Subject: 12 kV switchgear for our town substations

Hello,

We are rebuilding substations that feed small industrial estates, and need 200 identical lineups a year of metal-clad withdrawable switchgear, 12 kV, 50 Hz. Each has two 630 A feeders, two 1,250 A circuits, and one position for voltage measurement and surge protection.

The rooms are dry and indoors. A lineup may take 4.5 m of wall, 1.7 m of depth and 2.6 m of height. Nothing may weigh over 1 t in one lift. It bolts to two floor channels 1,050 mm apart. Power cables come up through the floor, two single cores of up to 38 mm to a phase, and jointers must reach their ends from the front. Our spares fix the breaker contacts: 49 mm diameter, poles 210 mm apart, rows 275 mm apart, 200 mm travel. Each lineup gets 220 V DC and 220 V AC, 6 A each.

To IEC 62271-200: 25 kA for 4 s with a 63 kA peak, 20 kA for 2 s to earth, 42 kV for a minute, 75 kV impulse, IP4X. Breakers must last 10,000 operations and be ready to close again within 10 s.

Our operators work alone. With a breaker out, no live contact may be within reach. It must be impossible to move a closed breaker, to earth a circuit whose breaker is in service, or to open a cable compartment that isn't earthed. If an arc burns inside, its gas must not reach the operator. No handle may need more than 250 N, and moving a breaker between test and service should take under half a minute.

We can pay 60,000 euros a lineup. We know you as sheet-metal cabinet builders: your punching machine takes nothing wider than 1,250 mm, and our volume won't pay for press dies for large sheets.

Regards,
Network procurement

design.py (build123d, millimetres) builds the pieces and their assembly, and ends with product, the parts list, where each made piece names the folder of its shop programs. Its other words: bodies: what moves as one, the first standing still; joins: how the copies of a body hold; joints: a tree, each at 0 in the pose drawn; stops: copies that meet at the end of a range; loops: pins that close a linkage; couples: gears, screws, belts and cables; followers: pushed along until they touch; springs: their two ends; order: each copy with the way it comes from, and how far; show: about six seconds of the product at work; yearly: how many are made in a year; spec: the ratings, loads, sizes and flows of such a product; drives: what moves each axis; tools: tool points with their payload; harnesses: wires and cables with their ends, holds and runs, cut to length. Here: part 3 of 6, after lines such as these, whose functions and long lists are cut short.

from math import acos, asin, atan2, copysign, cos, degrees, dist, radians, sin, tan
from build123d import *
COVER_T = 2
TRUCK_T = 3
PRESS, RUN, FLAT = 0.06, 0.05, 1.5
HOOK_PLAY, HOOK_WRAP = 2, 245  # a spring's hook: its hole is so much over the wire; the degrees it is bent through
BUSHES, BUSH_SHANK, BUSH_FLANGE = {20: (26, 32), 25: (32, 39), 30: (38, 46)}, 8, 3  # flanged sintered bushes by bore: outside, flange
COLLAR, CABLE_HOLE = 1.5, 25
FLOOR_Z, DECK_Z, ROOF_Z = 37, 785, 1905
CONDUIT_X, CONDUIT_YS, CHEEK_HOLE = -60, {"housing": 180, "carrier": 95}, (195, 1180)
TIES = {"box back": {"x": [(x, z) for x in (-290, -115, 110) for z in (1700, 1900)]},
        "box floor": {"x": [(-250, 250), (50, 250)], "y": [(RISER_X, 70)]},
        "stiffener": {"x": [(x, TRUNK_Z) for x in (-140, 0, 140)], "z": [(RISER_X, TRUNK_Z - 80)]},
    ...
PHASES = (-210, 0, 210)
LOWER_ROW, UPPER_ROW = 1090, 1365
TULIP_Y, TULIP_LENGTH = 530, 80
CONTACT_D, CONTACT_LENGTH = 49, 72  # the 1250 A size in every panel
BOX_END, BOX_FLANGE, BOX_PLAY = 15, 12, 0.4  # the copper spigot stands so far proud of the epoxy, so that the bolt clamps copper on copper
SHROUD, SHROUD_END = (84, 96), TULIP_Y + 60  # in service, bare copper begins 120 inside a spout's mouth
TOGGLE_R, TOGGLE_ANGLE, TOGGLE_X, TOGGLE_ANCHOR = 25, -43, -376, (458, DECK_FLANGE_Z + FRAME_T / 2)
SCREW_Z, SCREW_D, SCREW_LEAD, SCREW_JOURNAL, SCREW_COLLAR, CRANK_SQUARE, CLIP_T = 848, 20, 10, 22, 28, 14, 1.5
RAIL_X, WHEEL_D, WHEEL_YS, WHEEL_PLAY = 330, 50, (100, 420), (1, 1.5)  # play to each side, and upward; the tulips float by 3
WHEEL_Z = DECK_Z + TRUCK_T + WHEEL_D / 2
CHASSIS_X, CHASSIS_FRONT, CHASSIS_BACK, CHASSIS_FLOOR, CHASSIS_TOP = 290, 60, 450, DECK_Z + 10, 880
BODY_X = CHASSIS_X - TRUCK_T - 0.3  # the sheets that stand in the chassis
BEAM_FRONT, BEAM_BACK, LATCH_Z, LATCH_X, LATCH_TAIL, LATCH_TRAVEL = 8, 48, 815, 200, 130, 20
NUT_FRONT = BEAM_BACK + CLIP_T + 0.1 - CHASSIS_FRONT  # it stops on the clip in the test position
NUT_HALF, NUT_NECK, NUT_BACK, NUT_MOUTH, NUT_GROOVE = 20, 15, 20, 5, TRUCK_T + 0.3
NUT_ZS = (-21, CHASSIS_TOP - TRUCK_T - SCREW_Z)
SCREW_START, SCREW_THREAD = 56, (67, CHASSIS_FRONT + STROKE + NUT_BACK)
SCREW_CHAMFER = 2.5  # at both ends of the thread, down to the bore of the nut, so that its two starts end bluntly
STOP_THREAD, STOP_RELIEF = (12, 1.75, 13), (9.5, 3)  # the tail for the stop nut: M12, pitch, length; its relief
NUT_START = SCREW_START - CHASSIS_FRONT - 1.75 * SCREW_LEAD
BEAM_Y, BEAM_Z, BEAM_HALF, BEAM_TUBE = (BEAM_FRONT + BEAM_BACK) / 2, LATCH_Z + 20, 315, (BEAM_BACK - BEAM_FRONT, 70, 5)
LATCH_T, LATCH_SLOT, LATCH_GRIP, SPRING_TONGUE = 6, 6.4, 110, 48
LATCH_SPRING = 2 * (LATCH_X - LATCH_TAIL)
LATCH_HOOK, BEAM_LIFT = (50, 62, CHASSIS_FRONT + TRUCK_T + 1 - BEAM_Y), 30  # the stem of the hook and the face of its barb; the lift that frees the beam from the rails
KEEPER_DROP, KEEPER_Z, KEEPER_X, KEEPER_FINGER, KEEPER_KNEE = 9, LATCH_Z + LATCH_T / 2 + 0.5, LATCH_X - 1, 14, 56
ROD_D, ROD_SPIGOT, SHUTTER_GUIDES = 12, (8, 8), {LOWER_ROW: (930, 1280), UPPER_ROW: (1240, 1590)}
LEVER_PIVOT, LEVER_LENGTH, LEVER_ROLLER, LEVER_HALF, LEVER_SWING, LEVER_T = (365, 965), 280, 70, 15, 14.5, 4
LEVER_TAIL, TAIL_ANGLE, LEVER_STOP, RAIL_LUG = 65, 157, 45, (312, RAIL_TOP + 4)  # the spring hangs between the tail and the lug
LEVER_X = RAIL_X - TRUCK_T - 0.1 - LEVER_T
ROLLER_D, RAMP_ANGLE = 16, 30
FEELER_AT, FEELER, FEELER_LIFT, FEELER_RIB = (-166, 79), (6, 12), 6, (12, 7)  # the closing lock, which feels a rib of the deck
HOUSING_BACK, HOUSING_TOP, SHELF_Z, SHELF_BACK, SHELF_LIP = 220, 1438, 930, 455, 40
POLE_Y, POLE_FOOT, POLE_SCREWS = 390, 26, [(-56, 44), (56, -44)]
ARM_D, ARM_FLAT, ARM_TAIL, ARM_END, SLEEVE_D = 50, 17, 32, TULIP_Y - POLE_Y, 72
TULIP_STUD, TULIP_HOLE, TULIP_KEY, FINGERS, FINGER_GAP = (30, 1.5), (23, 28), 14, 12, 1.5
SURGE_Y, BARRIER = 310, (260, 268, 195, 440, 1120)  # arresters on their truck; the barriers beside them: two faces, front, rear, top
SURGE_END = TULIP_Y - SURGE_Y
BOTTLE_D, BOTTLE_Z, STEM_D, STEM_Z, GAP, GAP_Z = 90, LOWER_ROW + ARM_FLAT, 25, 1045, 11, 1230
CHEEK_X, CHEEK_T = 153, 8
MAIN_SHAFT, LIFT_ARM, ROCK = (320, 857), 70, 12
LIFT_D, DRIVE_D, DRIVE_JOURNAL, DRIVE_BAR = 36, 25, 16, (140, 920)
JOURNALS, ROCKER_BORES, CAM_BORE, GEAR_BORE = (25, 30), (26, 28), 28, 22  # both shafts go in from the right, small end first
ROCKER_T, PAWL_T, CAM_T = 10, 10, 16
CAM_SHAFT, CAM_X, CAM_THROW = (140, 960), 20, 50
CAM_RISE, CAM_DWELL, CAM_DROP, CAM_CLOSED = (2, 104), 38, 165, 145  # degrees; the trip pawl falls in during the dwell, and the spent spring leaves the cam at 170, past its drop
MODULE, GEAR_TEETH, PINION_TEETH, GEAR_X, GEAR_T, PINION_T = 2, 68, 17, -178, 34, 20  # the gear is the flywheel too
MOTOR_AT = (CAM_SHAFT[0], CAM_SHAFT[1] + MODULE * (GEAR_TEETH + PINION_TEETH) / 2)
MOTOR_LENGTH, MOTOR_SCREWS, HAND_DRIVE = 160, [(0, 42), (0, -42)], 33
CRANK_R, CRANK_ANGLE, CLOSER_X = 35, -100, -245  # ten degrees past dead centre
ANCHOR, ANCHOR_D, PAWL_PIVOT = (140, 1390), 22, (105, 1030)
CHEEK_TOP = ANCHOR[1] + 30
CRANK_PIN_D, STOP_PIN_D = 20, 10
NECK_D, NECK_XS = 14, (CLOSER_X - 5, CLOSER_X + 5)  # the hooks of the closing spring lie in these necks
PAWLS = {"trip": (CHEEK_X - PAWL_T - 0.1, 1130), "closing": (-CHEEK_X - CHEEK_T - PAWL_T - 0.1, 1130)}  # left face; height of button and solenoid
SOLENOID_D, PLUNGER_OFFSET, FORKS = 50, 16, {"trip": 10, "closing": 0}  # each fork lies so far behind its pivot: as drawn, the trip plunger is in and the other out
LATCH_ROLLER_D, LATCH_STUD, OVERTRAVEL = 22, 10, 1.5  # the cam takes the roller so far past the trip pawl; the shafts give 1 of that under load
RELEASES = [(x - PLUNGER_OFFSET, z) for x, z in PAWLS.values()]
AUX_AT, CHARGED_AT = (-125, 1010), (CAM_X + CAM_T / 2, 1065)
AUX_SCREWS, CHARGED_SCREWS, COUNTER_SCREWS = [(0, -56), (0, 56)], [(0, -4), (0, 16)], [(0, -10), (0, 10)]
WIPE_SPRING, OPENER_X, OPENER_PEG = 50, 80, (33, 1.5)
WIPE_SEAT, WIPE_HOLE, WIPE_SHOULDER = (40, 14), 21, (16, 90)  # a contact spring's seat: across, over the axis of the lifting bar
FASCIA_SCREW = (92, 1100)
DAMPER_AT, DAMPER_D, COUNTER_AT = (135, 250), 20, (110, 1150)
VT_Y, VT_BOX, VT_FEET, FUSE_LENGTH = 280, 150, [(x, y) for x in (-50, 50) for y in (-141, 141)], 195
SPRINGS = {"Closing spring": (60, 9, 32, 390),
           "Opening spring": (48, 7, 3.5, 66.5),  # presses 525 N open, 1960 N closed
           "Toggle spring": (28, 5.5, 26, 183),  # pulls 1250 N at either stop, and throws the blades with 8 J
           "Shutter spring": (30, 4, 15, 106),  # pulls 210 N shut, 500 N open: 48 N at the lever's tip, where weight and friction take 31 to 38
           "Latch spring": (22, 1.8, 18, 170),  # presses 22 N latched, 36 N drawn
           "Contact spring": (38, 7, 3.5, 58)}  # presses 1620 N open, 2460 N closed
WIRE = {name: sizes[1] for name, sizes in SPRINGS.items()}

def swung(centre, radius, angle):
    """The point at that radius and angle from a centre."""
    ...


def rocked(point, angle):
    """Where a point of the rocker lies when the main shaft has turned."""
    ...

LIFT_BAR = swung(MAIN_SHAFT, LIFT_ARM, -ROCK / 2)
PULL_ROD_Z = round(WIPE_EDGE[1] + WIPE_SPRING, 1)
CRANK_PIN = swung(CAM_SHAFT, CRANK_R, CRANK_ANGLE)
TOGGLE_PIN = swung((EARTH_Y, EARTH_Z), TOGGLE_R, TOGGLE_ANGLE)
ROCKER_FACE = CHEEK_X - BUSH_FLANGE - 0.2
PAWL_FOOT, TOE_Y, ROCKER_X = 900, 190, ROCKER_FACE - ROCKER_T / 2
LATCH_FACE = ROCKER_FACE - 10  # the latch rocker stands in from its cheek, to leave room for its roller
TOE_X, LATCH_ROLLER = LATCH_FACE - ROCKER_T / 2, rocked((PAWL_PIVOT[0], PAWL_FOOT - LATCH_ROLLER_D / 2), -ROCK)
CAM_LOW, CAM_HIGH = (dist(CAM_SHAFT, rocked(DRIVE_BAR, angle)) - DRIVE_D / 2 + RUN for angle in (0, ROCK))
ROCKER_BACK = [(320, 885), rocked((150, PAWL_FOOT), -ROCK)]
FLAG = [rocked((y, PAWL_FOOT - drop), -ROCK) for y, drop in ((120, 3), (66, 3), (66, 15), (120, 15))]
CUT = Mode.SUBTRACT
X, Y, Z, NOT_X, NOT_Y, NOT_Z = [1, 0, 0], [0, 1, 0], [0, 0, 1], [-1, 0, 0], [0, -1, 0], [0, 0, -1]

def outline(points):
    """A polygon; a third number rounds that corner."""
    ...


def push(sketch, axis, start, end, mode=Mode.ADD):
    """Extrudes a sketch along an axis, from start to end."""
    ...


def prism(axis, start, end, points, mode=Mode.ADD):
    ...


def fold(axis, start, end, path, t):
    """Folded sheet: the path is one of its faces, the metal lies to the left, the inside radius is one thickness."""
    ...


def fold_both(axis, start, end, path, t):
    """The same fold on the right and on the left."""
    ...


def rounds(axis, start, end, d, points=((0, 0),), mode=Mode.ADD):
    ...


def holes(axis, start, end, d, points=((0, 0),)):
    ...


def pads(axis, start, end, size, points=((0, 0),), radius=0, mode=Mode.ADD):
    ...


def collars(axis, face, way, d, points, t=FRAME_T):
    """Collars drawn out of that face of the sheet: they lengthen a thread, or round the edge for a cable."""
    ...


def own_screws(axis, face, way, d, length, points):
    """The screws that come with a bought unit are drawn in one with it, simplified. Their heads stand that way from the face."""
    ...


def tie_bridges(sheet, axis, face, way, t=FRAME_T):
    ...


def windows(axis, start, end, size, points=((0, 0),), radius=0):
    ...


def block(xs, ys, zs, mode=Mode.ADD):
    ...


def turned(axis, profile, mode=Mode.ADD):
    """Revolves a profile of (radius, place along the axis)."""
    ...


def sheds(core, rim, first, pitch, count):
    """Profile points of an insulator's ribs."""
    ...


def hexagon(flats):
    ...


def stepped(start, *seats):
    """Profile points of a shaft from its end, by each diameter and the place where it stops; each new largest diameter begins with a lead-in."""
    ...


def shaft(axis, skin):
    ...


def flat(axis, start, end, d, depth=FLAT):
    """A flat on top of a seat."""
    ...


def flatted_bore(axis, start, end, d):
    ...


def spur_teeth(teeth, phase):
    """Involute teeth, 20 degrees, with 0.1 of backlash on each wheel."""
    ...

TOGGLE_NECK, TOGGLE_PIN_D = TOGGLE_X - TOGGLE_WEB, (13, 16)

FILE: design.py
def make_lever_roller():  # track roller with its stud, drawn in one
    with BuildPart() as part:
        turned("Z", [(0, -LEVER_T), (4, -LEVER_T), (4, 0), (6.5, 0), (6.5, 24), (ROLLER_D / 2, 24), (ROLLER_D / 2, 41, 1), (0, 41)])
    return part.part


def rod_foot():
    """The spigot that stands in the deck or floor."""
    r, long = ROD_SPIGOT[0] / 2, ROD_SPIGOT[1]
    return [(r - 1, -long), (r, 2 - long), (r, 0), (ROD_D / 2, 0)]


def guide_rod(foot):
    """It drops in through the roof flange of the contact wall, and the flap shuts it in."""
    with BuildPart() as part:
        turned("Z", [(0, -ROD_SPIGOT[1]), *rod_foot(), (ROD_D / 2, ROOF_Z - foot), (0, ROOF_Z - foot)])
    return part.part


def make_guide_rod():
    return guide_rod(DECK_Z)


def make_long_guide_rod():
    return guide_rod(FLOOR_Z)


# Truck chassis

def ramp(side):
    """The edge that a lever's roller runs on: its mouth at the back of the truck, its knee, the end of its dwell."""
    y, z = swung(swung(LEVER_PIVOT, LEVER_ROLLER, side * LEVER_SWING), ROLLER_D / 2, side * (90 + RAMP_ANGLE))
    dwell, slope = swung(LEVER_PIVOT, LEVER_ROLLER, -side * LEVER_SWING)[1] + side * ROLLER_D / 2, side * tan(radians(RAMP_ANGLE))
    return [(CHASSIS_BACK - 7, z + (CHASSIS_BACK - 7 - y) * slope), (y + (dwell - z) / slope, dwell, 20), (HOUSING_BACK, dwell)]


def keeper_slope(y):
    """The height of the lower edge of the latch keeper's fingers."""
    return KEEPER_Z + (y - KEEPER_KNEE) * tan(radians(RAMP_ANGLE))


def make_chassis():
    with BuildPart() as part:
        bottom, front, back, inside = CHASSIS_FLOOR, CHASSIS_FRONT + 7, CHASSIS_BACK - 7, CHASSIS_X - TRUCK_T
        fold("Y", front, back, [(-CHASSIS_X, CHASSIS_TOP), (-CHASSIS_X, bottom), (CHASSIS_X, bottom), (CHASSIS_X, CHASSIS_TOP)], TRUCK_T)
        fold("X", -280, 280, [(CHASSIS_FRONT, CHASSIS_TOP - 8), (CHASSIS_FRONT, bottom), (CHASSIS_BACK, bottom), (CHASSIS_BACK, bottom + 35)], TRUCK_T)
        prism("X", -CHASSIS_X, -inside, [(back, CHASSIS_TOP), *ramp(-1), (HOUSING_BACK - 50, CHASSIS_TOP)])
        prism("X", inside, CHASSIS_X, [(back, CHASSIS_TOP), (HOUSING_BACK, SHELF_Z), *ramp(1)[::-1], (back, 1012, 5), (HOUSING_BACK - 55, 1012, 20), (HOUSING_BACK - 55, CHASSIS_TOP)])
        holes("X", -CHASSIS_X, CHASSIS_X, 10.2, [(y, WHEEL_Z) for y in WHEEL_YS])
        windows("Z", bottom, bottom + TRUCK_T, (14, 42), [(TOE_X, TOE_Y)])
        windows("Z", bottom, bottom + TRUCK_T, [side + 0.6 for side in FEELER], [FEELER_AT])
        for side in (-1, 1):  # for the keeper's fingers and the latches' hooks
            wall, (near, far, _) = (CHASSIS_FRONT, CHASSIS_FRONT + TRUCK_T), LATCH_HOOK
            block((side * (KEEPER_X - 1.5 * TRUCK_T), side * (KEEPER_X + TRUCK_T / 2)), wall, (keeper_slope(CHASSIS_FRONT), CHASSIS_TOP), CUT)
            block((side * (LATCH_X + near - LATCH_TRAVEL - 1), side * (LATCH_X + far + 2)), wall, (LATCH_Z - LATCH_T, LATCH_Z + LATCH_T + BEAM_LIFT), CUT)
        block((-NUT_NECK - 0.2, NUT_NECK + 0.2), (CHASSIS_FRONT, CHASSIS_FRONT + TRUCK_T), (SCREW_Z + NUT_ZS[0], CHASSIS_TOP), CUT)
    return part.part


def make_truck_wheel():  # track roller with its stud, drawn in one
    with BuildPart() as part:
        face = RAIL_X - TRUCK_T - CHASSIS_X - WHEEL_PLAY[0]
        turned("Z", [(0, -8), (5, -8), (5, 0), (10, 0), (10, 13), (WHEEL_D / 2, 13), (WHEEL_D / 2, face - 3), (WHEEL_D / 2 - 3, face), (0, face)])
        prism("Z", face - 5, face, hexagon(8), CUT)
    return part.part


def make_crossbeam(staked=True):
    with BuildPart() as part:
        wide, high, corner = BEAM_TUBE
        pads("X", -BEAM_HALF, BEAM_HALF, (wide, high), [(BEAM_Y, BEAM_Z)], corner)
        windows("X", -BEAM_HALF, BEAM_HALF, (wide - 2 * TRUCK_T, high - 2 * TRUCK_T), [(BEAM_Y, BEAM_Z)], corner - TRUCK_T)
        holes("Y", BEAM_FRONT, BEAM_BACK, SCREW_JOURNAL, [(0, SCREW_Z)])
        windows("Y", BEAM_FRONT, BEAM_BACK, (2 * (BEAM_HALF - LATCH_X + LATCH_TRAVEL + 2), LATCH_SLOT), [(side * BEAM_HALF, LATCH_Z) for side in (-1, 1)], 2.6)
        if staked:  # lugs, staked into the front slots behind the handles, keep the latches in
            pads("Y", BEAM_FRONT, BEAM_FRONT + TRUCK_T, (3, 2), [(side * (LATCH_X + LATCH_GRIP + 2), LATCH_Z + edge * LATCH_SLOT / 2) for side in (-1, 1) for edge in (-1, 1)])
    return part.part


def make_beam_latch():
    """Its nose stands in the rail. Until it does, its hook lies behind the front wall of the chassis, and the truck can't be racked."""
    with BuildPart() as part:
        shoulder, guide, tongue, (near, far, barb) = RAIL_X - TRUCK_T - LATCH_X, BEAM_TUBE[0] / 2 - TRUCK_T - 0.3, LATCH_TAIL + SPRING_TONGUE, LATCH_HOOK
        nose = [(shoulder, 12), (shoulder + 7, 12, 2)]
        tail = [(0, guide), (-LATCH_TAIL, guide, 4), (-LATCH_TAIL, 8), (-tongue, 8, 3)]
        nose, tail = ([*half, *[(p[0], -p[1], *p[2:]) for p in half[::-1]]] for half in (nose, tail))
        tip = near - LATCH_TRAVEL + 1
        rear = [(shoulder, 29), (far, 29), (far, barb + 12, 4), (tip, barb + 12, 4), (tip, barb), (near, barb), (near, 29), (0, 29)]
        prism("Z", -LATCH_T / 2, LATCH_T / 2, [(0, -52, 10), (LATCH_GRIP, -52, 10), (LATCH_GRIP, -guide), (shoulder, -guide), *nose[::-1], *rear, *tail])
        windows("Z", -LATCH_T / 2, LATCH_T / 2, (LATCH_GRIP - 20, 22), [(LATCH_GRIP / 2, -33)], 8)
    return part.part


def make_latch_keeper():
    """A saddle on the crossbeam, which the chassis holds up by two sloping fingers in the test position only.

    Anywhere else it lies between the latches, and they can't be drawn. The collar of the racking screw keeps it captive.
    """
    front, back, top = BEAM_FRONT - 0.3, BEAM_BACK + 0.3, BEAM_Z + BEAM_TUBE[1] / 2 + KEEPER_DROP
    half, crest, tip = KEEPER_X - 2 * TRUCK_T - 3, 78, 86
    with BuildPart() as part:
        fold("X", -half, half, [(front, KEEPER_Z + KEEPER_DROP), (front, top), (back, top), (back, KEEPER_Z)], TRUCK_T)
        fold("Z", KEEPER_Z, KEEPER_Z + KEEPER_FINGER, [(-KEEPER_X, KEEPER_KNEE), (-KEEPER_X, back), (KEEPER_X, back), (KEEPER_X, KEEPER_KNEE)], TRUCK_T)
        for side in (-1, 1):
            prism("X", side * (KEEPER_X - TRUCK_T), side * KEEPER_X, [(KEEPER_KNEE, KEEPER_Z), (tip, keeper_slope(tip), 2), (tip, keeper_slope(tip) + 6, 2),
                                                                     (crest, keeper_slope(crest) + KEEPER_FINGER, 2), (KEEPER_KNEE, KEEPER_Z + KEEPER_FINGER)])
        block((-NUT_HALF - 2, NUT_HALF + 2), (back - 10, KEEPER_KNEE), (KEEPER_Z, top + TRUCK_T), CUT)
        windows("Y", 0, front, (SCREW_COLLAR + 1, SCREW_COLLAR + KEEPER_DROP + 0.6), [(0, SCREW_Z + KEEPER_DROP / 2)], 12)
    return part.part


SCREW_HEAD = stepped(-20, (18, BEAM_FRONT - 5), (SCREW_COLLAR, BEAM_FRONT - 0.1))
SCREW_GROOVES = [(14, SCREW_THREAD[0], BEAM_BACK + 5), (15, BEAM_BACK + CLIP_T + 0.05, BEAM_BACK)]
SCREW_RUN_OUT, SCREW_LEAD_IN = ([(SCREW_D / 2 - SCREW_CHAMFER, end), (SCREW_D / 2, end + way * SCREW_CHAMFER)] for end, way in zip(SCREW_THREAD, (1, -1)))
SCREW_NECK = stepped(SCREW_THREAD[1], *[seat for d, start, stop in SCREW_GROOVES for seat in ((SCREW_D, start), (d, stop))], (SCREW_JOURNAL - 2 * RUN, BEAM_FRONT - 0.1))[3:]
SCREW_SHANK = SCREW_LEAD_IN + SCREW_RUN_OUT[::-1] + SCREW_NECK
SCREW_TAIL = stepped(SCREW_THREAD[1] + STOP_THREAD[2], (STOP_THREAD[0], SCREW_THREAD[1] + STOP_RELIEF[1]), (STOP_RELIEF[0], SCREW_THREAD[1]))
SCREW_ROOT, NUT_ROOT, NUT_BORE = (14.5, 1.7), (20.5, 1.9), 15  # Tr20 x 10 (P5), left hand: diameter and width at the root of the groove


def lead_groove(root, crest, start, end):
    """Cuts both starts between two places on Y; on top, a groove has its middle at the first of them."""
    (d, width), pitch = root, SCREW_LEAD / 2
    flare = width / 2 + abs(crest - d) / 2 * tan(radians(15))
    with BuildPart(mode=Mode.PRIVATE) as turn:
        with BuildLine():
            Helix(SCREW_LEAD, SCREW_LEAD, d / 2, lefthand=True)
        sweep(Plane.XZ * outline([(d / 2, -width / 2), (crest / 2, -flare), (crest / 2, flare), (d / 2, width / 2)]), is_frenet=True)
    for k in range(round((end - start) / pitch) - 1):
        add(Plane((0, start + k * pitch, 0), x_dir=Z, z_dir=Y) * turn.part, mode=CUT)


def make_racking_screw():
    """The crank fits its square; its collar and a DIN 6799 clip hold it in the crossbeam."""
    with BuildPart() as part:
        shaft("Y", SCREW_HEAD + SCREW_SHANK[::-1] + SCREW_TAIL[::-1])
        windows("Y", -20, 0, (CRANK_SQUARE, CRANK_SQUARE), [swung((0, 0), CRANK_SQUARE, 90 * k) for k in range(4)], 1)
        lead_groove(SCREW_ROOT, SCREW_D + 0.6, SCREW_START, SCREW_THREAD[1] + 14)
    return part.part


def make_screw_clip():
    with BuildPart() as part:
        rounds("Z", 0, CLIP_T, 29)
        holes("Z", 0, CLIP_T, 15)
        block((-6.3, 6.3), (0, 15), (0, CLIP_T), CUT)
    return part.part


def make_stop_nut():  # DIN 6923 M12
    """The racking nut runs against it in the service position, so a crank that is forced loads only the screw; that tightens it."""
    with BuildPart() as part:
        turned("Z", [(0, 0), (13, 0), (13, 1.8), (8, 4), (0, 4)])
        prism("Z", 0, 12, hexagon(18))
        holes("Z", 0, 12, STOP_THREAD[0])
    return part.part


def make_racking_nut():
    """Hangs by two grooves in the front wall of the chassis."""
    with BuildPart() as part:
        block((-NUT_HALF, NUT_HALF), (NUT_FRONT, NUT_BACK), NUT_ZS)
        windows("Z", *NUT_ZS, (2 * (NUT_HALF - NUT_NECK), NUT_GROOVE), [(side * NUT_HALF, TRUCK_T / 2) for side in (-1, 1)])
        holes("Y", NUT_FRONT, NUT_BACK, NUT_BORE)
        holes("Y", NUT_FRONT, NUT_FRONT + NUT_MOUTH, SCREW_D + 1)
        lead_groove(NUT_ROOT, NUT_BORE - 0.6, NUT_START, NUT_BACK + 14)
    return part.part


def make_carrier_frame():
    """Shelf and front shield of the transformer truck and of the arrester truck."""
    with BuildPart() as part:
        half, face = BODY_X - 6.5, CHASSIS_TOP - TRUCK_T
        fold("X", -half, half, [(CHASSIS_FRONT + 65, HOUSING_TOP), (CHASSIS_FRONT, HOUSING_TOP), (CHASSIS_FRONT, face), (CHASSIS_BACK - 5, face)], TRUCK_T)
        fold_both("Y", CHASSIS_FRONT + 10, CHASSIS_BACK - 5, [(BODY_X, WHEEL_Z - 11), (BODY_X, CHASSIS_TOP), (half - 10, CHASSIS_TOP)], TRUCK_T)
        fold_both("Z", CHASSIS_TOP + 5, HOUSING_TOP - 7, [(half - 10, CHASSIS_FRONT), (BODY_X, CHASSIS_FRONT), (BODY_X, CHASSIS_FRONT + 40)], TRUCK_T)
        holes("X", -BODY_X, BODY_X, 10, [(y, WHEEL_Z) for y in WHEEL_YS])
        collars("Z", face, -1, 6, [(x + u, VT_Y + v) for x in PHASES for u, v in VT_FEET], TRUCK_T)
        holes("Z", HOUSING_TOP - TRUCK_T, HOUSING_TOP, CABLE_HOLE, [(CONDUIT_X, CONDUIT_YS["carrier"])])
        for run, points in TIES["carrier"].items():  # a pair of slots to each cable tie
            windows("Y", CHASSIS_FRONT, CHASSIS_FRONT + TRUCK_T, (10, 4) if run == "x" else (4, 10), [(x + s * (run == "z"), z + s * (run == "x")) for x, z in points for s in (-6, 6)])
        holes("Z", face, CHASSIS_TOP, 12, [(x, SURGE_Y) for x in PHASES])
    return part.part


def shrouds(origin, points):
    """Cups of resin round the tulips, on a piece that has its origin at that y."""
    floor, mouth = TULIP_Y - origin - 2, SHROUD_END - origin
    with BuildPart(mode=Mode.PRIVATE) as cup:
        turned("Y", [(SLEEVE_D / 2 - 2, floor - 20), (SHROUD[1] / 2 + 1, floor - 6, 8), (SHROUD[1] / 2, mouth, 2), (SHROUD[0] / 2 + 1, mouth, 2), (SHROUD[0] / 2, floor, 4), (SLEEVE_D / 2 - 2, floor)])
    add([Pos(x, 0, z) * cup.part for x, z in points])


def make_voltage_transformer():
    with BuildPart() as part:
        axis, mouth = [(0, LOWER_ROW - CHASSIS_TOP)], TULIP_Y - VT_Y
        pads("Z", 0, BOX_FLANGE, (136, 310), radius=6)
        prism("X", -68, 68, [(-125, BOX_FLANGE), (125, BOX_FLANGE), (125, 185, 40), (-125, 185, 40)])
        rounds("Y", -20, mouth, 74, axis)
        shrouds(VT_Y, axis)
        block((-30, 30), (-VT_BOX, -125), (BOX_FLANGE, 45))  # secondary terminals
        own_screws("Z", BOX_FLANGE, 1, 6, 20, VT_FEET)
        holes("Y", mouth - 20, mouth, 30, axis)
        holes("Y", mouth - 20 - FUSE_LENGTH, mouth, 25.4, axis)
    return part.part


def make_transformer_fuse():
    with BuildPart() as part:
        turned("Y", [(0, 0), (12.5, 0), (12.5, -20), (11.5, -20), (11.5, 20 - FUSE_LENGTH), (12.5, 20 - FUSE_LENGTH), (12.5, -FUSE_LENGTH), (0, -FUSE_LENGTH)])
    return part.part


def make_surge_arrester():
    with BuildPart() as part:
        top = LOWER_ROW - ARM_FLAT - CHASSIS_TOP
        turned("Z", [(0, -8), (6, -8), (6, 0), (28, 0), *sheds(28, 46, 18, 27, 6), (28, top - 10), (14, top - 10), (14, top), (8, top), (8, top + ARM_FLAT), (0, top + ARM_FLAT)])
    return part.part


# Breaker poles

def arm_rod(z, upper, end=ARM_END):
    """Both arms have a flat for the interrupter; on a second flat of the lower one the mould's core shuts off."""
    rounds("Y", -ARM_TAIL, end, ARM_D, [(0, z)])
    for side in (-1,) if upper else (-1, 1):
        block((-ARM_D, ARM_D), (-ARM_TAIL, ARM_TAIL), (z + side * ARM_FLAT, z + side * ARM_D / 2), CUT)


BOTTLE_STUD = (16, 22, 29)  # M16: the length of the thread, and of the drilled hole


def contact_arm(upper, end=ARM_END):
    with BuildPart() as part:
        arm_rod(0, upper, end)
        holes("Y", end - TULIP_HOLE[0], end, TULIP_STUD[0])
        holes("Y", end - TULIP_HOLE[1], end, TULIP_STUD[0] - TULIP_STUD[1])
        if upper:
            holes("Z", -ARM_FLAT, BOTTLE_STUD[1] - ARM_FLAT, BOTTLE_STUD[0])
            holes("Z", -ARM_FLAT, BOTTLE_STUD[2] - ARM_FLAT, BOTTLE_STUD[0] - 2)
        else:
            holes("Z", -ARM_FLAT, ARM_FLAT, STEM_D)  # the contact bands of the moving stem slide in it
    return part.part


def make_upper_arm():
    return contact_arm(True)


def make_lower_arm():
    return contact_arm(False)


def make_arrester_arm():
    return contact_arm(True, SURGE_END)


def make_arm_sleeve():
    """Insulates the three arrester arms; its ribbed ties keep them from turning. It stands on two barriers, which screen the bare tails from the chassis."""
    (inner, outer, front, rear, top), axes = BARRIER, [(x, 0) for x in PHASES]
    start, end, tie = ARM_TAIL + 2, SURGE_END - 2, 95
    with BuildPart() as ribs:
        turned("X", [(0, 30), (14, 30), *sheds(14, 28, 49, 20, 6), (14, PHASES[2] - 30), (0, PHASES[2] - 30)])
    with BuildPart() as part:
        rounds("Y", start, end, SLEEVE_D, axes)
        shrouds(SURGE_Y, axes)
        with Locations(*[(x, tie, 0) for x in PHASES[:2]]):
            add(ribs.part)
        for side in (-1, 1):
            rounds("X", side * PHASES[2], side * inner, 28, [(tie, 0)])
            pads("X", side * inner, side * outer, (rear - front, top - CHASSIS_TOP), [((front + rear) / 2 - SURGE_Y, (top + CHASSIS_TOP) / 2 - LOWER_ROW)], 10)
        holes("Y", start, end, ARM_D + 0.2, axes)
    return part.part


def make_tulip():  # tulip 49: its loose fingers and their garter springs are drawn in one with the hub, as they sit on the contact
    grip = CONTACT_D / 2 - 0.04
    garters = [p for y in (22, 34, 54, 66) for p in ((33, y), (39, y), (39, y + 8), (33, y + 8))]
    with BuildPart() as part:
        shaft("Y", [*stepped(-20, (TULIP_STUD[0], -3), (27.6, 0)), (33, 0), *garters, (33, TULIP_LENGTH - 2), (31, TULIP_LENGTH),
                    (grip + 5, TULIP_LENGTH), (grip, TULIP_LENGTH - 6), (grip, TULIP_LENGTH - 12), (27, TULIP_LENGTH - 12), (27, 14)])
        prism("Y", -TULIP_LENGTH, TULIP_LENGTH, hexagon(TULIP_KEY), CUT)
        with BuildSketch(mode=Mode.PRIVATE) as gaps:
            with PolarLocations(27, FINGERS):
                Rectangle(14, FINGER_GAP)
        push(gaps.sketch, "Y", 15, TULIP_LENGTH, CUT)
    return part.part


BOTTLE_TOP = UPPER_ROW - ARM_FLAT - BOTTLE_Z
BOTTLE_SKIN = [(17, 0), (17, 14), (BOTTLE_D / 2, 14, 6), (BOTTLE_D / 2, BOTTLE_TOP - 14, 6), (17, BOTTLE_TOP - 14), (17, BOTTLE_TOP)]


def make_interrupter_bottle():
    """Ceramic tube with its end caps, fixed contact, vapour shield and bellows."""
    with BuildPart() as part:
        face, wall = GAP_Z + GAP - BOTTLE_Z, BOTTLE_D / 2 - 6
        turned("Z", [(12.3, 0), *BOTTLE_SKIN, (8, BOTTLE_TOP), (8, BOTTLE_TOP + 18), (0, BOTTLE_TOP + 18), (0, face), (27, face, 2), (27, face + 12), (12.5, face + 16),
                     (12.5, BOTTLE_TOP - 20), (wall, BOTTLE_TOP - 20), (wall, face), (36, face), (36, face + 40), (34, face + 40), (34, face - 50), (36, face - 50),
                     (36, face - 6), (wall, face - 6), (wall, 20), *sheds(17, 23, 20, 8, 5), (17, 60), (12.3, 60)])
    return part.part


def make_moving_contact():
    """Two louvred contact bands on its stem press into the lower arm."""
    with BuildPart() as part:
        face, stem, band = GAP_Z - STEM_Z, STEM_D / 2 - 0.3, STEM_D / 2 + 0.01
        bands = [p for z in (LOWER_ROW - STEM_Z - 15, LOWER_ROW - STEM_Z - 4) for p in ((stem, z), (band, z + 2), (band, z + 6), (stem, z + 8))]
        turned("Z", [(0, -18), (6, -18), (6, 0), (stem, 0), *bands, (stem, face - 16), (27, face - 12), (27, face, 2), (0, face)])
    return part.part


def make_pole_casting():
    """Epoxy, cast round the interrupter and both arms."""
    lower, upper, bottle = LOWER_ROW - SHELF_Z, UPPER_ROW - SHELF_Z, BOTTLE_Z - SHELF_Z
    with BuildPart() as inserts:
        arm_rod(upper, True)
        arm_rod(lower, False)
        shaft("Z", [(r, z + bottle, *rest) for r, z, *rest in BOTTLE_SKIN])
    with BuildPart() as part:
        turned("Z", [(0, 0), (53, 0), *sheds(53, 60, 34, 16, 5), (57, 122), (57, upper + 48, 25), (0, upper + 48)])
        pads("Z", 0, POLE_FOOT, (136, 112), radius=12)
        rounds("Y", 0, ARM_END - 2, SLEEVE_D, [(0, lower), (0, upper)])
        shrouds(POLE_Y, [(0, lower), (0, upper)])
        turned("Z", [(0, 0), (42, 0), (39, lower - 32, 8), (17.5, lower - 32), (17, lower - ARM_FLAT), (0, lower - ARM_FLAT)], CUT)
        add(inserts.part, mode=CUT)
        holes("Z", 0, POLE_FOOT, 9, POLE_SCREWS)
    return part.part


PULL_ROD, PULL_ROD_NECK, PULL_ROD_HOLE = (58, STEM_Z - PULL_ROD_Z), 30, (24, 30)  # its holes: M12 thread, drilled
PULL_ROD_GROOVES = (38, 10, range(24, 100, 17))  # for creepage: root, width, middles
PULL_ROD_TOP = [(PULL_ROD_NECK / 2, PULL_ROD[1]), (PULL_ROD_NECK / 2, 108, 3), (PULL_ROD[0] / 2, 104)]


def make_pull_rod():
    with BuildPart() as part:
        (d, top), (root, width, middles) = PULL_ROD, PULL_ROD_GROOVES
        shaft("Z", [*PULL_ROD_TOP, (d / 2, 0)])
        with BuildSketch(Plane.XZ):
            with Locations(*[(d / 2, z) for z in middles]):
                Rectangle(d - root, width)
        revolve(axis=Axis.Z, mode=CUT)
        for size, deep in zip((12, 10.2), PULL_ROD_HOLE):
            holes("Z", 0, deep, size)
            holes("Z", top - deep, top, size)
    return part.part


def make_wipe_bolt():
    """Its shoulder is tightened against the pull rod, which fixes gap and wipe; its saddle washer lies under the lifting bar."""
    (d, long), bar = WIPE_SHOULDER, LIFT_BAR[1] - PULL_ROD_Z
    with BuildPart() as part:
        rounds("Z", -long, bar - 12, 30)
        holes("X", -20, 20, LIFT_D + 2, [(0, bar + 0.9)])
        shaft("Z", [(12, -long - 11), (12, -long), (d / 2, -long), (d / 2, 0), (6, 0), (6, 18)])
        prism("Z", -long - 11, -long - 5, hexagon(8), CUT)
    return part.part


# Breaker frame and stored-energy mechanism

def make_mechanism_housing():
    with BuildPart() as part:
        front, half = CHASSIS_FRONT + 5, BODY_X - 6.5
        fold("Z", SHELF_Z, HOUSING_TOP - 6.5, [(BODY_X, front), (BODY_X, HOUSING_BACK), (-BODY_X, HOUSING_BACK), (-BODY_X, front)], TRUCK_T)
        fold("X", -half, half, [(HOUSING_BACK, HOUSING_TOP - 20), (HOUSING_BACK, HOUSING_TOP), (front, HOUSING_TOP)], TRUCK_T)
        for side in (-1, 1):
            prism("X", side * (BODY_X - TRUCK_T), side * BODY_X, [(front, SHELF_Z), (front, WHEEL_Z - 11), (140, WHEEL_Z - 11), (200, SHELF_Z)])
        holes("X", -BODY_X, BODY_X, 10, [(WHEEL_YS[0], WHEEL_Z)])
        holes("X", -BODY_X, BODY_X, 6, [FASCIA_SCREW])
        holes("X", -BODY_X, BODY_X, 40, [ANCHOR])  # for lifting hooks
        holes("X", 0, BODY_X, 40, [CAM_SHAFT])  # the cam shaft goes in here
        collars("Y", HOUSING_BACK, 1, 8, RELEASES, TRUCK_T)
        collars("Y", HOUSING_BACK, 1, 5, [(x + u, z + v) for (x, z), screws in ((AUX_AT, AUX_SCREWS), (CHARGED_AT, CHARGED_SCREWS)) for u, v in screws], TRUCK_T)
        tie_bridges("housing", "Y", HOUSING_BACK - TRUCK_T, -1, TRUCK_T)
        collars("Z", HOUSING_TOP - TRUCK_T, -1, CABLE_HOLE, [(CONDUIT_X, CONDUIT_YS["housing"])], TRUCK_T)
    return part.part


def make_pole_shelf():
    """Its lip and the two cheeks under it take the thrust of the closed contacts."""
    with BuildPart() as part:
        half, under = BODY_X - 6.5, SHELF_Z - TRUCK_T
        fold("Y", HOUSING_BACK, SHELF_BACK - 7, [(BODY_X, WHEEL_Z - 11), (BODY_X, SHELF_Z), (-BODY_X, SHELF_Z), (-BODY_X, WHEEL_Z - 11)], TRUCK_T)
        fold("X", -half, half, [(SHELF_BACK - 20, under), (SHELF_BACK, under), (SHELF_BACK, SHELF_Z + SHELF_LIP)], TRUCK_T)
        holes("X", -BODY_X, BODY_X, 10, [(WHEEL_YS[1], WHEEL_Z)])
        holes("X", -BODY_X, BODY_X, 40, [MAIN_SHAFT])
        rounds("Z", SHELF_Z - TRUCK_T - OPENER_PEG[1], SHELF_Z, OPENER_PEG[0], [(OPENER_X, LIFT_BAR[0])])  # half-shear that centres the opening spring
        holes("Z", SHELF_Z - OPENER_PEG[1], SHELF_Z, OPENER_PEG[0], [(OPENER_X, LIFT_BAR[0])])
        holes("Z", SHELF_Z - TRUCK_T, SHELF_Z, DAMPER_D, [DAMPER_AT])
        holes("Z", SHELF_Z - TRUCK_T, SHELF_Z, 70, [(x, POLE_Y) for x in PHASES])
        collars("Z", SHELF_Z - TRUCK_T, -1, 8, [(x + u, POLE_Y + v) for x in PHASES for u, v in POLE_SCREWS], TRUCK_T)
    return part.part


def make_breaker_fascia():
    with BuildPart() as part:
        side, top = BODY_X + COVER_T, HOUSING_TOP + COVER_T
        fold("Z", CHASSIS_TOP + 2, top - 4.5, [(-side, 110), (-side, CHASSIS_FRONT), (side, CHASSIS_FRONT), (side, 110)], COVER_T)
        fold("X", 8 - side, side - 8, [(95, top), (CHASSIS_FRONT, top), (CHASSIS_FRONT, CHASSIS_TOP - TRUCK_T), (91, CHASSIS_TOP - TRUCK_T)], COVER_T)
        windows("Z", CHASSIS_TOP - TRUCK_T, CHASSIS_TOP, [side + 0.6 for side in FEELER], [FEELER_AT])
        holes("X", -side, side, 6.6, [FASCIA_SCREW])
        windows("Y", CHASSIS_FRONT, CHASSIS_FRONT + COVER_T, (16, 30), [(x + PAWL_T / 2, z + 1) for x, z in PAWLS.values()], 2)
        holes("Y", CHASSIS_FRONT, CHASSIS_FRONT + COVER_T, 18, [(HAND_DRIVE - CHEEK_X, MOTOR_AT[1])])  # for the charging crank
        windows("Y", CHASSIS_FRONT, CHASSIS_FRONT + COVER_T, (32, 40), [(32 - CHEEK_X, COUNTER_AT[1])], 2)  # shows position and count, behind the door's window
        holes("Y", CHASSIS_FRONT, CHASSIS_FRONT + COVER_T, 6, [(GEAR_X + 3, CAM_SHAFT[1])])  # shows the stop pin when the spring is charged; no finger passes it
    return part.part

def cheek(motor):
    with BuildPart() as part:
        wall, under, back = HOUSING_BACK - TRUCK_T, SHELF_Z - TRUCK_T, SHELF_BACK - 7
        prism("X", 0, CHEEK_T, [(90, 900, 10), (290, 825, 20), (352, 825, 15), (352, 884, 10), (back, 895, 10), (back, under), (wall, under), (wall, CHEEK_TOP), (115, CHEEK_TOP, 15), (90, 1100)])
        windows("X", 0, CHEEK_T, (14, 14), [(POLE_Y + POLE_SCREWS[motor][1], under)], 4)  # clears a pole screw
        holes("X", 0, CHEEK_T, BUSHES[JOURNALS[not motor]][0], [MAIN_SHAFT, CAM_SHAFT])
        holes("X", 0, CHEEK_T, ANCHOR_D if motor else ANCHOR_D + 2.3, [ANCHOR])
        holes("X", 0, CHEEK_T, 8, [PAWL_PIVOT])
        if motor:
            holes("X", 0, CHEEK_T, 39, [MOTOR_AT])
            holes("X", 0, CHEEK_T, 20, [CHEEK_HOLE])
            holes("X", 0, CHEEK_T, 6, [(y + u, z + v) for (y, z), screws in ((MOTOR_AT, MOTOR_SCREWS), (COUNTER_AT, COUNTER_SCREWS)) for u, v in screws])
    return part.part


def make_motor_cheek():
    return cheek(True)


def make_trip_cheek():
    return cheek(False)


CHEEK_FACE = CHEEK_X + CHEEK_T
MAIN_SHAFT_SKIN = stepped(-CHEEK_FACE, (JOURNALS[0] - RUN, -ROCKER_FACE), (ROCKER_BORES[0] + PRESS, LATCH_FACE - ROCKER_T), (ROCKER_BORES[1] + PRESS, LATCH_FACE), (36, CHEEK_X - 0.2))
MAIN_SHAFT_END = stepped(CHEEK_FACE + BUSH_FLANGE, (JOURNALS[1] - RUN, MAIN_SHAFT_SKIN[-1][1]))


def make_main_shaft():
    """Both rocker seats are knurled. Its collar passes the trip cheek, and runs against the bush that is pressed in after it."""
    with BuildPart() as part:
        shaft("X", MAIN_SHAFT_SKIN + MAIN_SHAFT_END[::-1])
    return part.part


def rocker(bore, limb, roller=False):
    with BuildPart() as part:
        nose = [rocked(p, -ROCK) for p in ((PAWL_PIVOT[0] + 8.5, PAWL_FOOT), (PAWL_PIVOT[0] + 8.5, PAWL_FOOT - 38))]
        prism("X", 0, ROCKER_T, [*nose, (310, 830, 20), (420, 818, 20), (420, 879, 20), *ROCKER_BACK])
        prism("X", 0, ROCKER_T, limb)
        if roller:
            rounds("X", 0, ROCKER_T, LATCH_ROLLER_D + 6, [LATCH_ROLLER])
            holes("X", 0, ROCKER_T, LATCH_STUD, [LATCH_ROLLER])
        else:
            rounds("X", 0, ROCKER_T, DRIVE_D + 18, [DRIVE_BAR])
        holes("X", 0, ROCKER_T, bore, [MAIN_SHAFT])
        holes("X", 0, ROCKER_T, LIFT_D + 0.2, [LIFT_BAR])
        holes("X", 0, ROCKER_T, DRIVE_JOURNAL if roller else DRIVE_D, [DRIVE_BAR])
    return part.part


def make_flag_rocker():
    """Its front end works the position flag and the counter."""
    return rocker(ROCKER_BORES[0], FLAG)


def make_latch_rocker():
    """Closed, its roller lies under the trip pawl and its toe stands in a slot of the deck: no racking when closed, no closing on the way."""
    return rocker(ROCKER_BORES[1], [(TOE_Y, DECK_Z + 2), (TOE_Y + 14, DECK_Z + 2), (TOE_Y - 12, 840, 30), (TOE_Y - 2, 895), (TOE_Y - 40, 900), (TOE_Y - 32, 840, 30)], roller=True)


def make_latch_roller():
    with BuildPart() as part:
        shaft("Z", [(LATCH_STUD / 2, -ROCKER_T), (LATCH_STUD / 2, 0), (8.5, 0), (8.5, 0.6), (LATCH_ROLLER_D / 2, 0.6), (LATCH_ROLLER_D / 2, 12.6)])
        prism("Z", 8.6, 12.6, hexagon(5), CUT)
    return part.part


LIFT_HALF, OPENER_SEAT = PHASES[2] + 28, (LIFT_D - 4, [(OPENER_X + side * 14.5, OPENER_X + side * 24.5) for side in (-1, 1)])


def make_lifting_bar():
    with BuildPart() as part:
        rounds("X", -LIFT_HALF, LIFT_HALF, LIFT_D)
        holes("Z", -LIFT_D, LIFT_D, WIPE_HOLE, [(x, 0) for x in PHASES])
        holes("Z", WIPE_SEAT[1], LIFT_D, WIPE_SEAT[0], [(x, 0) for x in PHASES])
        root, grooves = OPENER_SEAT
        for near, far in grooves:
            turned("X", [(root / 2, near), (LIFT_D, near), (LIFT_D, far), (root / 2, far)], CUT)
    return part.part


DRIVE_ENDS, DRIVE_SHOULDER = (0.5 - CHEEK_X, LATCH_FACE), LATCH_FACE - ROCKER_T - 0.5


def drive_bar_journal(stock=0):
    skin = stepped(DRIVE_ENDS[1], (DRIVE_JOURNAL - 2 * RUN + 2 * stock, DRIVE_SHOULDER), (DRIVE_D - 2 * RUN + 2 * stock, 0))
    return [*skin[:2], (*skin[2], 0.5), *skin[3:-1]]


def make_drive_bar():
    """The cam's roller. It slides in through the flag rocker once the rockers are welded, bored and plated; the motor cheek keeps it in."""
    with BuildPart() as part:
        shaft("X", [*drive_bar_journal(), (DRIVE_D / 2 - RUN, DRIVE_ENDS[0])])
    return part.part


CAM_SEATS = [(GEAR_X - GEAR_T, -CHEEK_FACE - 0.2, GEAR_BORE), (CAM_X, CAM_X + CAM_T, CAM_BORE)]
CAM_HEXAGON = (22, CHEEK_FACE + 6, CHEEK_FACE + 24)  # for closing slowly on the bench, with the spring unhooked
CAM_SHAFT_SKIN = stepped(GEAR_X - GEAR_T, (GEAR_BORE + PRESS, CAM_SEATS[0][1]), (JOURNALS[0] - RUN, CAM_X), (CAM_BORE + PRESS, CAM_X + CAM_T), (JOURNALS[1] - RUN, CHEEK_FACE + 0.2), (36, CAM_HEXAGON[1]))


def make_cam_shaft():
    with BuildPart() as part:
        shaft("X", CAM_SHAFT_SKIN)
        prism("X", *CAM_HEXAGON[1:], hexagon(CAM_HEXAGON[0]))
        for seat in CAM_SEATS:
            flat("X", *seat)
    return part.part


CAM_HOLES = [swung((0, 0), 40, angle) for angle in (0, 30)]  # it is screwed down by these for milling


def make_closing_cam():
    """A cam of arcs: flank, nose, dwell, and a sheer drop to the base circle, so that the breaker can trip as soon as it has closed."""
    start, end, drop = (angle - 90 for angle in (*CAM_RISE, CAM_DROP))
    lift, corner, hollow = CAM_HIGH - CAM_LOW, 6, 10
    offset = lift * (CAM_THROW - lift / 2) / (CAM_THROW * (1 - cos(radians(end - start))) - lift)
    flank, nose, heel = swung((0, 0), -offset, start), swung((0, 0), CAM_THROW, end), swung((0, 0), CAM_HIGH - corner, end + CAM_DWELL)
    meet, aside = degrees(atan2(nose[1] - flank[1], nose[0] - flank[0])), (CAM_HIGH - corner) * sin(radians(drop - end - CAM_DWELL)) - corner
    land = drop - degrees(asin((aside - hollow) / (CAM_LOW + hollow)))
    root = swung((0, 0), CAM_LOW + hollow, land)
    with BuildPart() as part:
        with BuildSketch(Plane.YZ):
            with BuildLine():
                for centre, radius, a, b in ((flank, CAM_LOW + offset, start, meet), (nose, CAM_HIGH - CAM_THROW, meet, end), ((0, 0), CAM_HIGH, end, end + CAM_DWELL),
                                             (heel, corner, end + CAM_DWELL, drop + 90), (root, hollow, land + 180, drop + 270), ((0, 0), CAM_LOW, land, start + 360)):
                    CenterArc(centre, radius, a, b - a)
                Line(swung(heel, corner, drop + 90), swung(root, hollow, drop + 270))
            make_face()
        extrude(amount=CAM_T, dir=(1, 0, 0))
        flatted_bore("X", 0, CAM_T, CAM_BORE)
        holes("X", 0, CAM_T, 6.6, CAM_HOLES)
    return part.part


GEAR_HUB = (40, CAM_SEATS[0][1] - GEAR_X)
GEAR_PINS = {CRANK_PIN_D: swung((0, 0), CRANK_R, CRANK_ANGLE), STOP_PIN_D: (-CRANK_R, 0)}


def make_charging_gear():
    with BuildPart() as part:
        prism("X", -GEAR_T, 0, spur_teeth(GEAR_TEETH, 90))
        rounds("X", 0, GEAR_HUB[1], GEAR_HUB[0])
        flatted_bore("X", -GEAR_T, GEAR_HUB[1], GEAR_BORE)
        for d, place in GEAR_PINS.items():
            holes("X", -GEAR_T, 0, d, [place])
    return part.part


def make_crank_pin():  # DIN 1469: grooved where it is driven in, with a neck for the spring's hook
    with BuildPart() as part:
        shaft("Z", stepped(0, (CRANK_PIN_D + PRESS, GEAR_T), (CRANK_PIN_D, GEAR_X - NECK_XS[1]), (NECK_D, GEAR_X - NECK_XS[0]), (CRANK_PIN_D, 80)))
    return part.part


def make_stop_pin():  # ISO 8745: grooved where it is driven in
    with BuildPart() as part:
        shaft("Z", stepped(0, (STOP_PIN_D + PRESS, GEAR_T), (STOP_PIN_D, 50)))
    return part.part


ANCHOR_SKIN = stepped(CLOSER_X - 12, (ANCHOR_D - 1, NECK_XS[0]), (NECK_D, NECK_XS[1]), (ANCHOR_D - 1, -CHEEK_FACE - 2), (ANCHOR_D + PRESS, -CHEEK_X), (ANCHOR_D + 2, CHEEK_FACE))


def make_anchor_bar():
    with BuildPart() as part:
        shaft("X", ANCHOR_SKIN)
    return part.part


PAWL_FEET = {"trip": PAWL_FOOT + OVERTRAVEL - PAWL_PIVOT[1], "closing": CAM_SHAFT[1] + STOP_PIN_D / 2 + 0.1 - PAWL_PIVOT[1]}


def pawl_tail(name):
    """A pawl is a prop that hangs from its pivot. Its tail is the push button, and has a fork for the pin of the solenoid, whose spring returns it."""
    button, fork = PAWLS[name][1] - PAWL_PIVOT[1], FORKS[name]
    prism("X", 0, PAWL_T, [(8, -25), (16, 0, 10), (8, 40), (8, button - 35), (fork + 15, button - 15, 10), (fork + 15, button + 12, 3), (fork - 15, button + 12, 3), (fork - 15, button + 5),
                           (-70, button + 5, 3), (-70, button - 5, 3), (-20, button - 5), (-8, button - 20, 5), (-8, 40), (-16, 0, 10), (-8, -25)])
    windows("X", 0, PAWL_T, (8.2, 36), [(fork, button + 12)], 4)
    holes("X", 0, PAWL_T, 10.1)


def make_trip_pawl(stock=0):  # a latch of one stage
    """Its foot is an arc about the pivot, so the roller's 3000 N don't turn it; while the breaker is open, its back leans on the roller.

    It falls in within 9.5 ms of the roller's passing; the cam holds the roller down for 11 ms at least.
    """
    reach, ahead = stock - PAWL_FEET["trip"], Vector(LATCH_ROLLER) - Vector(MAIN_SHAFT)
    touch = tuple(Vector(LATCH_ROLLER) + ahead.normalized() * (LATCH_ROLLER_D / 2 + 0.2))[:2]
    back = [(y - PAWL_PIVOT[0], z - PAWL_PIVOT[1]) for y, z in (rocked(touch, angle) for angle in (10, 6, 2, -1))]
    with BuildPart() as part:
        prism("X", 0, PAWL_T, [(back[0][0] - 14, back[0][1]), *back, (1, -60), (8, -25), (-8, -25)])
        rounds("X", 0, PAWL_T, 2 * reach, mode=Mode.INTERSECT)
        pawl_tail("trip")
    return part.part


def make_closing_pawl(stock=0):
    """Its leg swings over the closing lock; lifted, the lock stands in its way."""
    foot, front, sole = PAWL_FEET["closing"] - stock, FEELER_AT[1] + FEELER[1] / 2 + 0.5 - PAWL_PIVOT[0], PAWL_FOOT - PAWL_PIVOT[1]
    with BuildPart() as part:
        prism("X", 0, PAWL_T, [(-8, foot, 3), (2, foot), (8, foot + 20), (8, -25), (-8, -25)])
        prism("X", 0, PAWL_T, [(-8, -15), (front - 9, -45, 10), (front - 9, sole + 35, 10), (front, sole + 15), (front, sole), (front + 10, sole), (front + 10, sole + 20),
                               (front + 1, sole + 40, 10), (front + 1, -50, 4), (-8, -40)])
        pawl_tail("closing")
    return part.part


def make_closing_lock():
    """Slides in the chassis and the fascia. Between test and service it rides on the deck's rib, and neither button nor solenoid can free the closing spring."""
    half, foot, low, high = FEELER[1] / 2, DECK_Z + 1, CHASSIS_FLOOR + TRUCK_T, CHASSIS_TOP - TRUCK_T - FEELER_LIFT - 0.5
    with BuildPart() as part:
        prism("X", -FEELER[0] / 2, FEELER[0] / 2, [(-0.5, foot), (0.5, foot), (half, foot + half), (half, low), (half + 6, low), (half + 6, high), (half, high),
                                                   (half, PAWL_FOOT - 1.5), (-half, PAWL_FOOT - 1.5), (-half, foot + half)])
    return part.part


def make_charging_motor():
    """The shaft of its worm comes out to the front, for a crank that charges the spring by hand."""
    with BuildPart() as part:
        turned("X", [(6.05, 0), (32, 0), (32, 60), (29, 60), (29, MOTOR_LENGTH, 5), (0, MOTOR_LENGTH), (0, 20), (6.05, 20)])
        pads("X", 0, 8, (20, 24), [(u, v - copysign(3, v)) for u, v in MOTOR_SCREWS], 6)
        own_screws("X", 8, 1, 6, 16, MOTOR_SCREWS)
        front = CHASSIS_FRONT + 5 - MOTOR_AT[0]
        rounds("Y", front, 0, 16, [(HAND_DRIVE, 0)])
        prism("Y", front, front + 12, [(HAND_DRIVE + u, v) for u, v in hexagon(8)], CUT)
    return part.part


def make_motor_pinion():
    with BuildPart() as part:
        face = GEAR_X + CHEEK_X
        rounds("X", face, 20, 12)
        prism("X", face - PINION_T, face, spur_teeth(PINION_TEETH, 90))
    return part.part


def make_release_solenoid():
    with BuildPart() as part:
        turned("Y", [(0, 6), (4, 6), (4, 0), (SOLENOID_D / 2, 0), (SOLENOID_D / 2, -70), (8.05, -70), (8.05, -13), (0, -13)])
    return part.part


def make_solenoid_plunger():
    with BuildPart() as part:
        fork = PAWL_PIVOT[0] - HOUSING_BACK + TRUCK_T
        rounds("Y", fork - 10, -28, 16)
        rounds("X", 0, PLUNGER_OFFSET + PAWL_T - 1, 8, [(fork, 0)])
    return part.part


CHARGE_ROLLER_D = 8
CHARGE_ROLLER = swung(swung(CAM_SHAFT, CAM_THROW, CAM_RISE[1] - 90), CAM_HIGH - CAM_THROW + CHARGE_ROLLER_D / 2, 0)
CHARGE_PIVOT = (CHARGE_ROLLER[0] - HOUSING_BACK + TRUCK_T, -20)


def make_charge_switch():
    with BuildPart() as part:
        pads("Y", -32, 0, (22, 50), radius=2)
        own_screws("Y", -32, -1, 5, 38, CHARGED_SCREWS)
        windows("X", -2.1, 2.1, (12, 12), [CHARGE_PIVOT])
        holes("X", -6.1, 6.1, 4.1, [CHARGE_PIVOT])
    return part.part


def make_charge_lever():
    """The cam's nose lifts it 0.2 a degree; it is set to stop the motor three degrees before the stop pin lands on the closing pawl."""
    (y, top), low = CHARGE_PIVOT, CHARGE_ROLLER[1] - CHARGED_AT[1]
    with BuildPart() as part:
        block((-2, 2), (y - 2.5, y + 2.5), (low, top + 3))
        rounds("X", -6, 6, 4, [CHARGE_PIVOT])
        rounds("X", -4, 4, CHARGE_ROLLER_D, [(y, low)])
    return part.part


def make_auxiliary_switch():
    with BuildPart() as part:
        pads("Y", -36, 0, (50, 130), radius=2)
        windows("Y", -36, -30, (50, 3), [(0, z) for z in range(-48, 49, 16)])
        rounds("Z", -85.4, -65, 6, [(-20, -20)])  # the flag rocker holds this plunger in
        own_screws("Y", -36, -1, 5, 42, AUX_SCREWS)
    return part.part


def feeler(x, y, top, d, edge):
    """An upright rod, held in by that sloping edge under its ball end."""
    (y0, z0), (y1, z1) = edge
    slope = atan2(z0 - z1, y0 - y1)
    ball = z0 + (y - y0) * tan(slope) + d / 2 / cos(slope)
    with BuildPart(mode=Mode.PRIVATE) as rod:
        with BuildSketch(Plane.XZ):
            with BuildLine():
                Polyline((0, ball - d / 2), (0, top), (d / 2, top), (d / 2, ball))
                CenterArc((0, ball), d / 2, -90, 90)
            make_face()
        revolve(axis=Axis.Z)
    return Pos(x, y) * rod.part


def make_opening_damper():
    """Takes the blow of the latch rocker, so that the contacts don't rebound."""
    with BuildPart() as part:
        prism("Z", 0, 8, hexagon(24))
        rounds("Z", -TRUCK_T, 70, DAMPER_D)
        add(feeler(0, 0, 0, 8, [(y - DAMPER_AT[1], z - SHELF_Z) for y, z in ROCKER_BACK]))
    return part.part


def make_operation_counter():
    """Its rod turns the flag in its upper window, open or closed, and counts in the lower one."""
    with BuildPart() as part:
        pads("X", 0, 8, (30, 36), [(-5, 0)], 2)
        pads("Y", -44, -8, (50, 44), [(25, 0)], 2)
        windows("Y", -44, -43, (28, 9), [(32, -12)])
        windows("Y", -44, -43, (28, 18), [(32, 8)])
        own_screws("X", 8, 1, 6, 16, COUNTER_SCREWS)
        add(feeler(CHEEK_X - ROCKER_X, -12, 0, 5, [(y - COUNTER_AT[0], z - COUNTER_AT[1]) for y, z in FLAG[:2]]))
    return part.part


# Springs: their coils are drawn as tubes. They reach from seat to seat, or from the wire of one hook to that of the other

def between(start, end, beyond):
    """The two ends of a spring, each so far beyond its point."""
    way = (Vector(end) - Vector(start)).normalized()
    return tuple(Vector(start) - way * beyond[0]), tuple(Vector(end) + way * beyond[1])


IN_HOLE = 0.25 - HOOK_PLAY / 2  # a hook bears on the two edges of its hole
SPRING_ENDS = {"Closing spring": between((CLOSER_X, *CRANK_PIN), (CLOSER_X, *ANCHOR), [(NECK_D + WIRE["Closing spring"]) / 2] * 2),
               "Opening spring": between((OPENER_X, *LIFT_BAR), (OPENER_X, LIFT_BAR[0], SHELF_Z - TRUCK_T), (-OPENER_SEAT[0] / 2, 0)),
               "Toggle spring": between((TOGGLE_X, *TOGGLE_ANCHOR), (TOGGLE_X, *TOGGLE_PIN), (IN_HOLE, (TOGGLE_PIN_D[0] + WIRE["Toggle spring"]) / 2)),
               "Shutter spring": between((RAIL_X - TRUCK_T / 2, *RAIL_LUG), (LEVER_X + LEVER_T / 2, *swung(LEVER_PIVOT, LEVER_TAIL, TAIL_ANGLE + LEVER_SWING)), [IN_HOLE] * 2)}
FITTED = {name: dist(*ends) for name, ends in SPRING_ENDS.items()} | {"Latch spring": LATCH_SPRING, "Contact spring": WIPE_SPRING}


def spring(name):
    outer, wire = SPRINGS[name][:2]
    with BuildPart() as part:
        rounds("Z", 0, FITTED[name], outer)
        holes("Z", 0, FITTED[name], outer - 2 * wire)
    return part.part
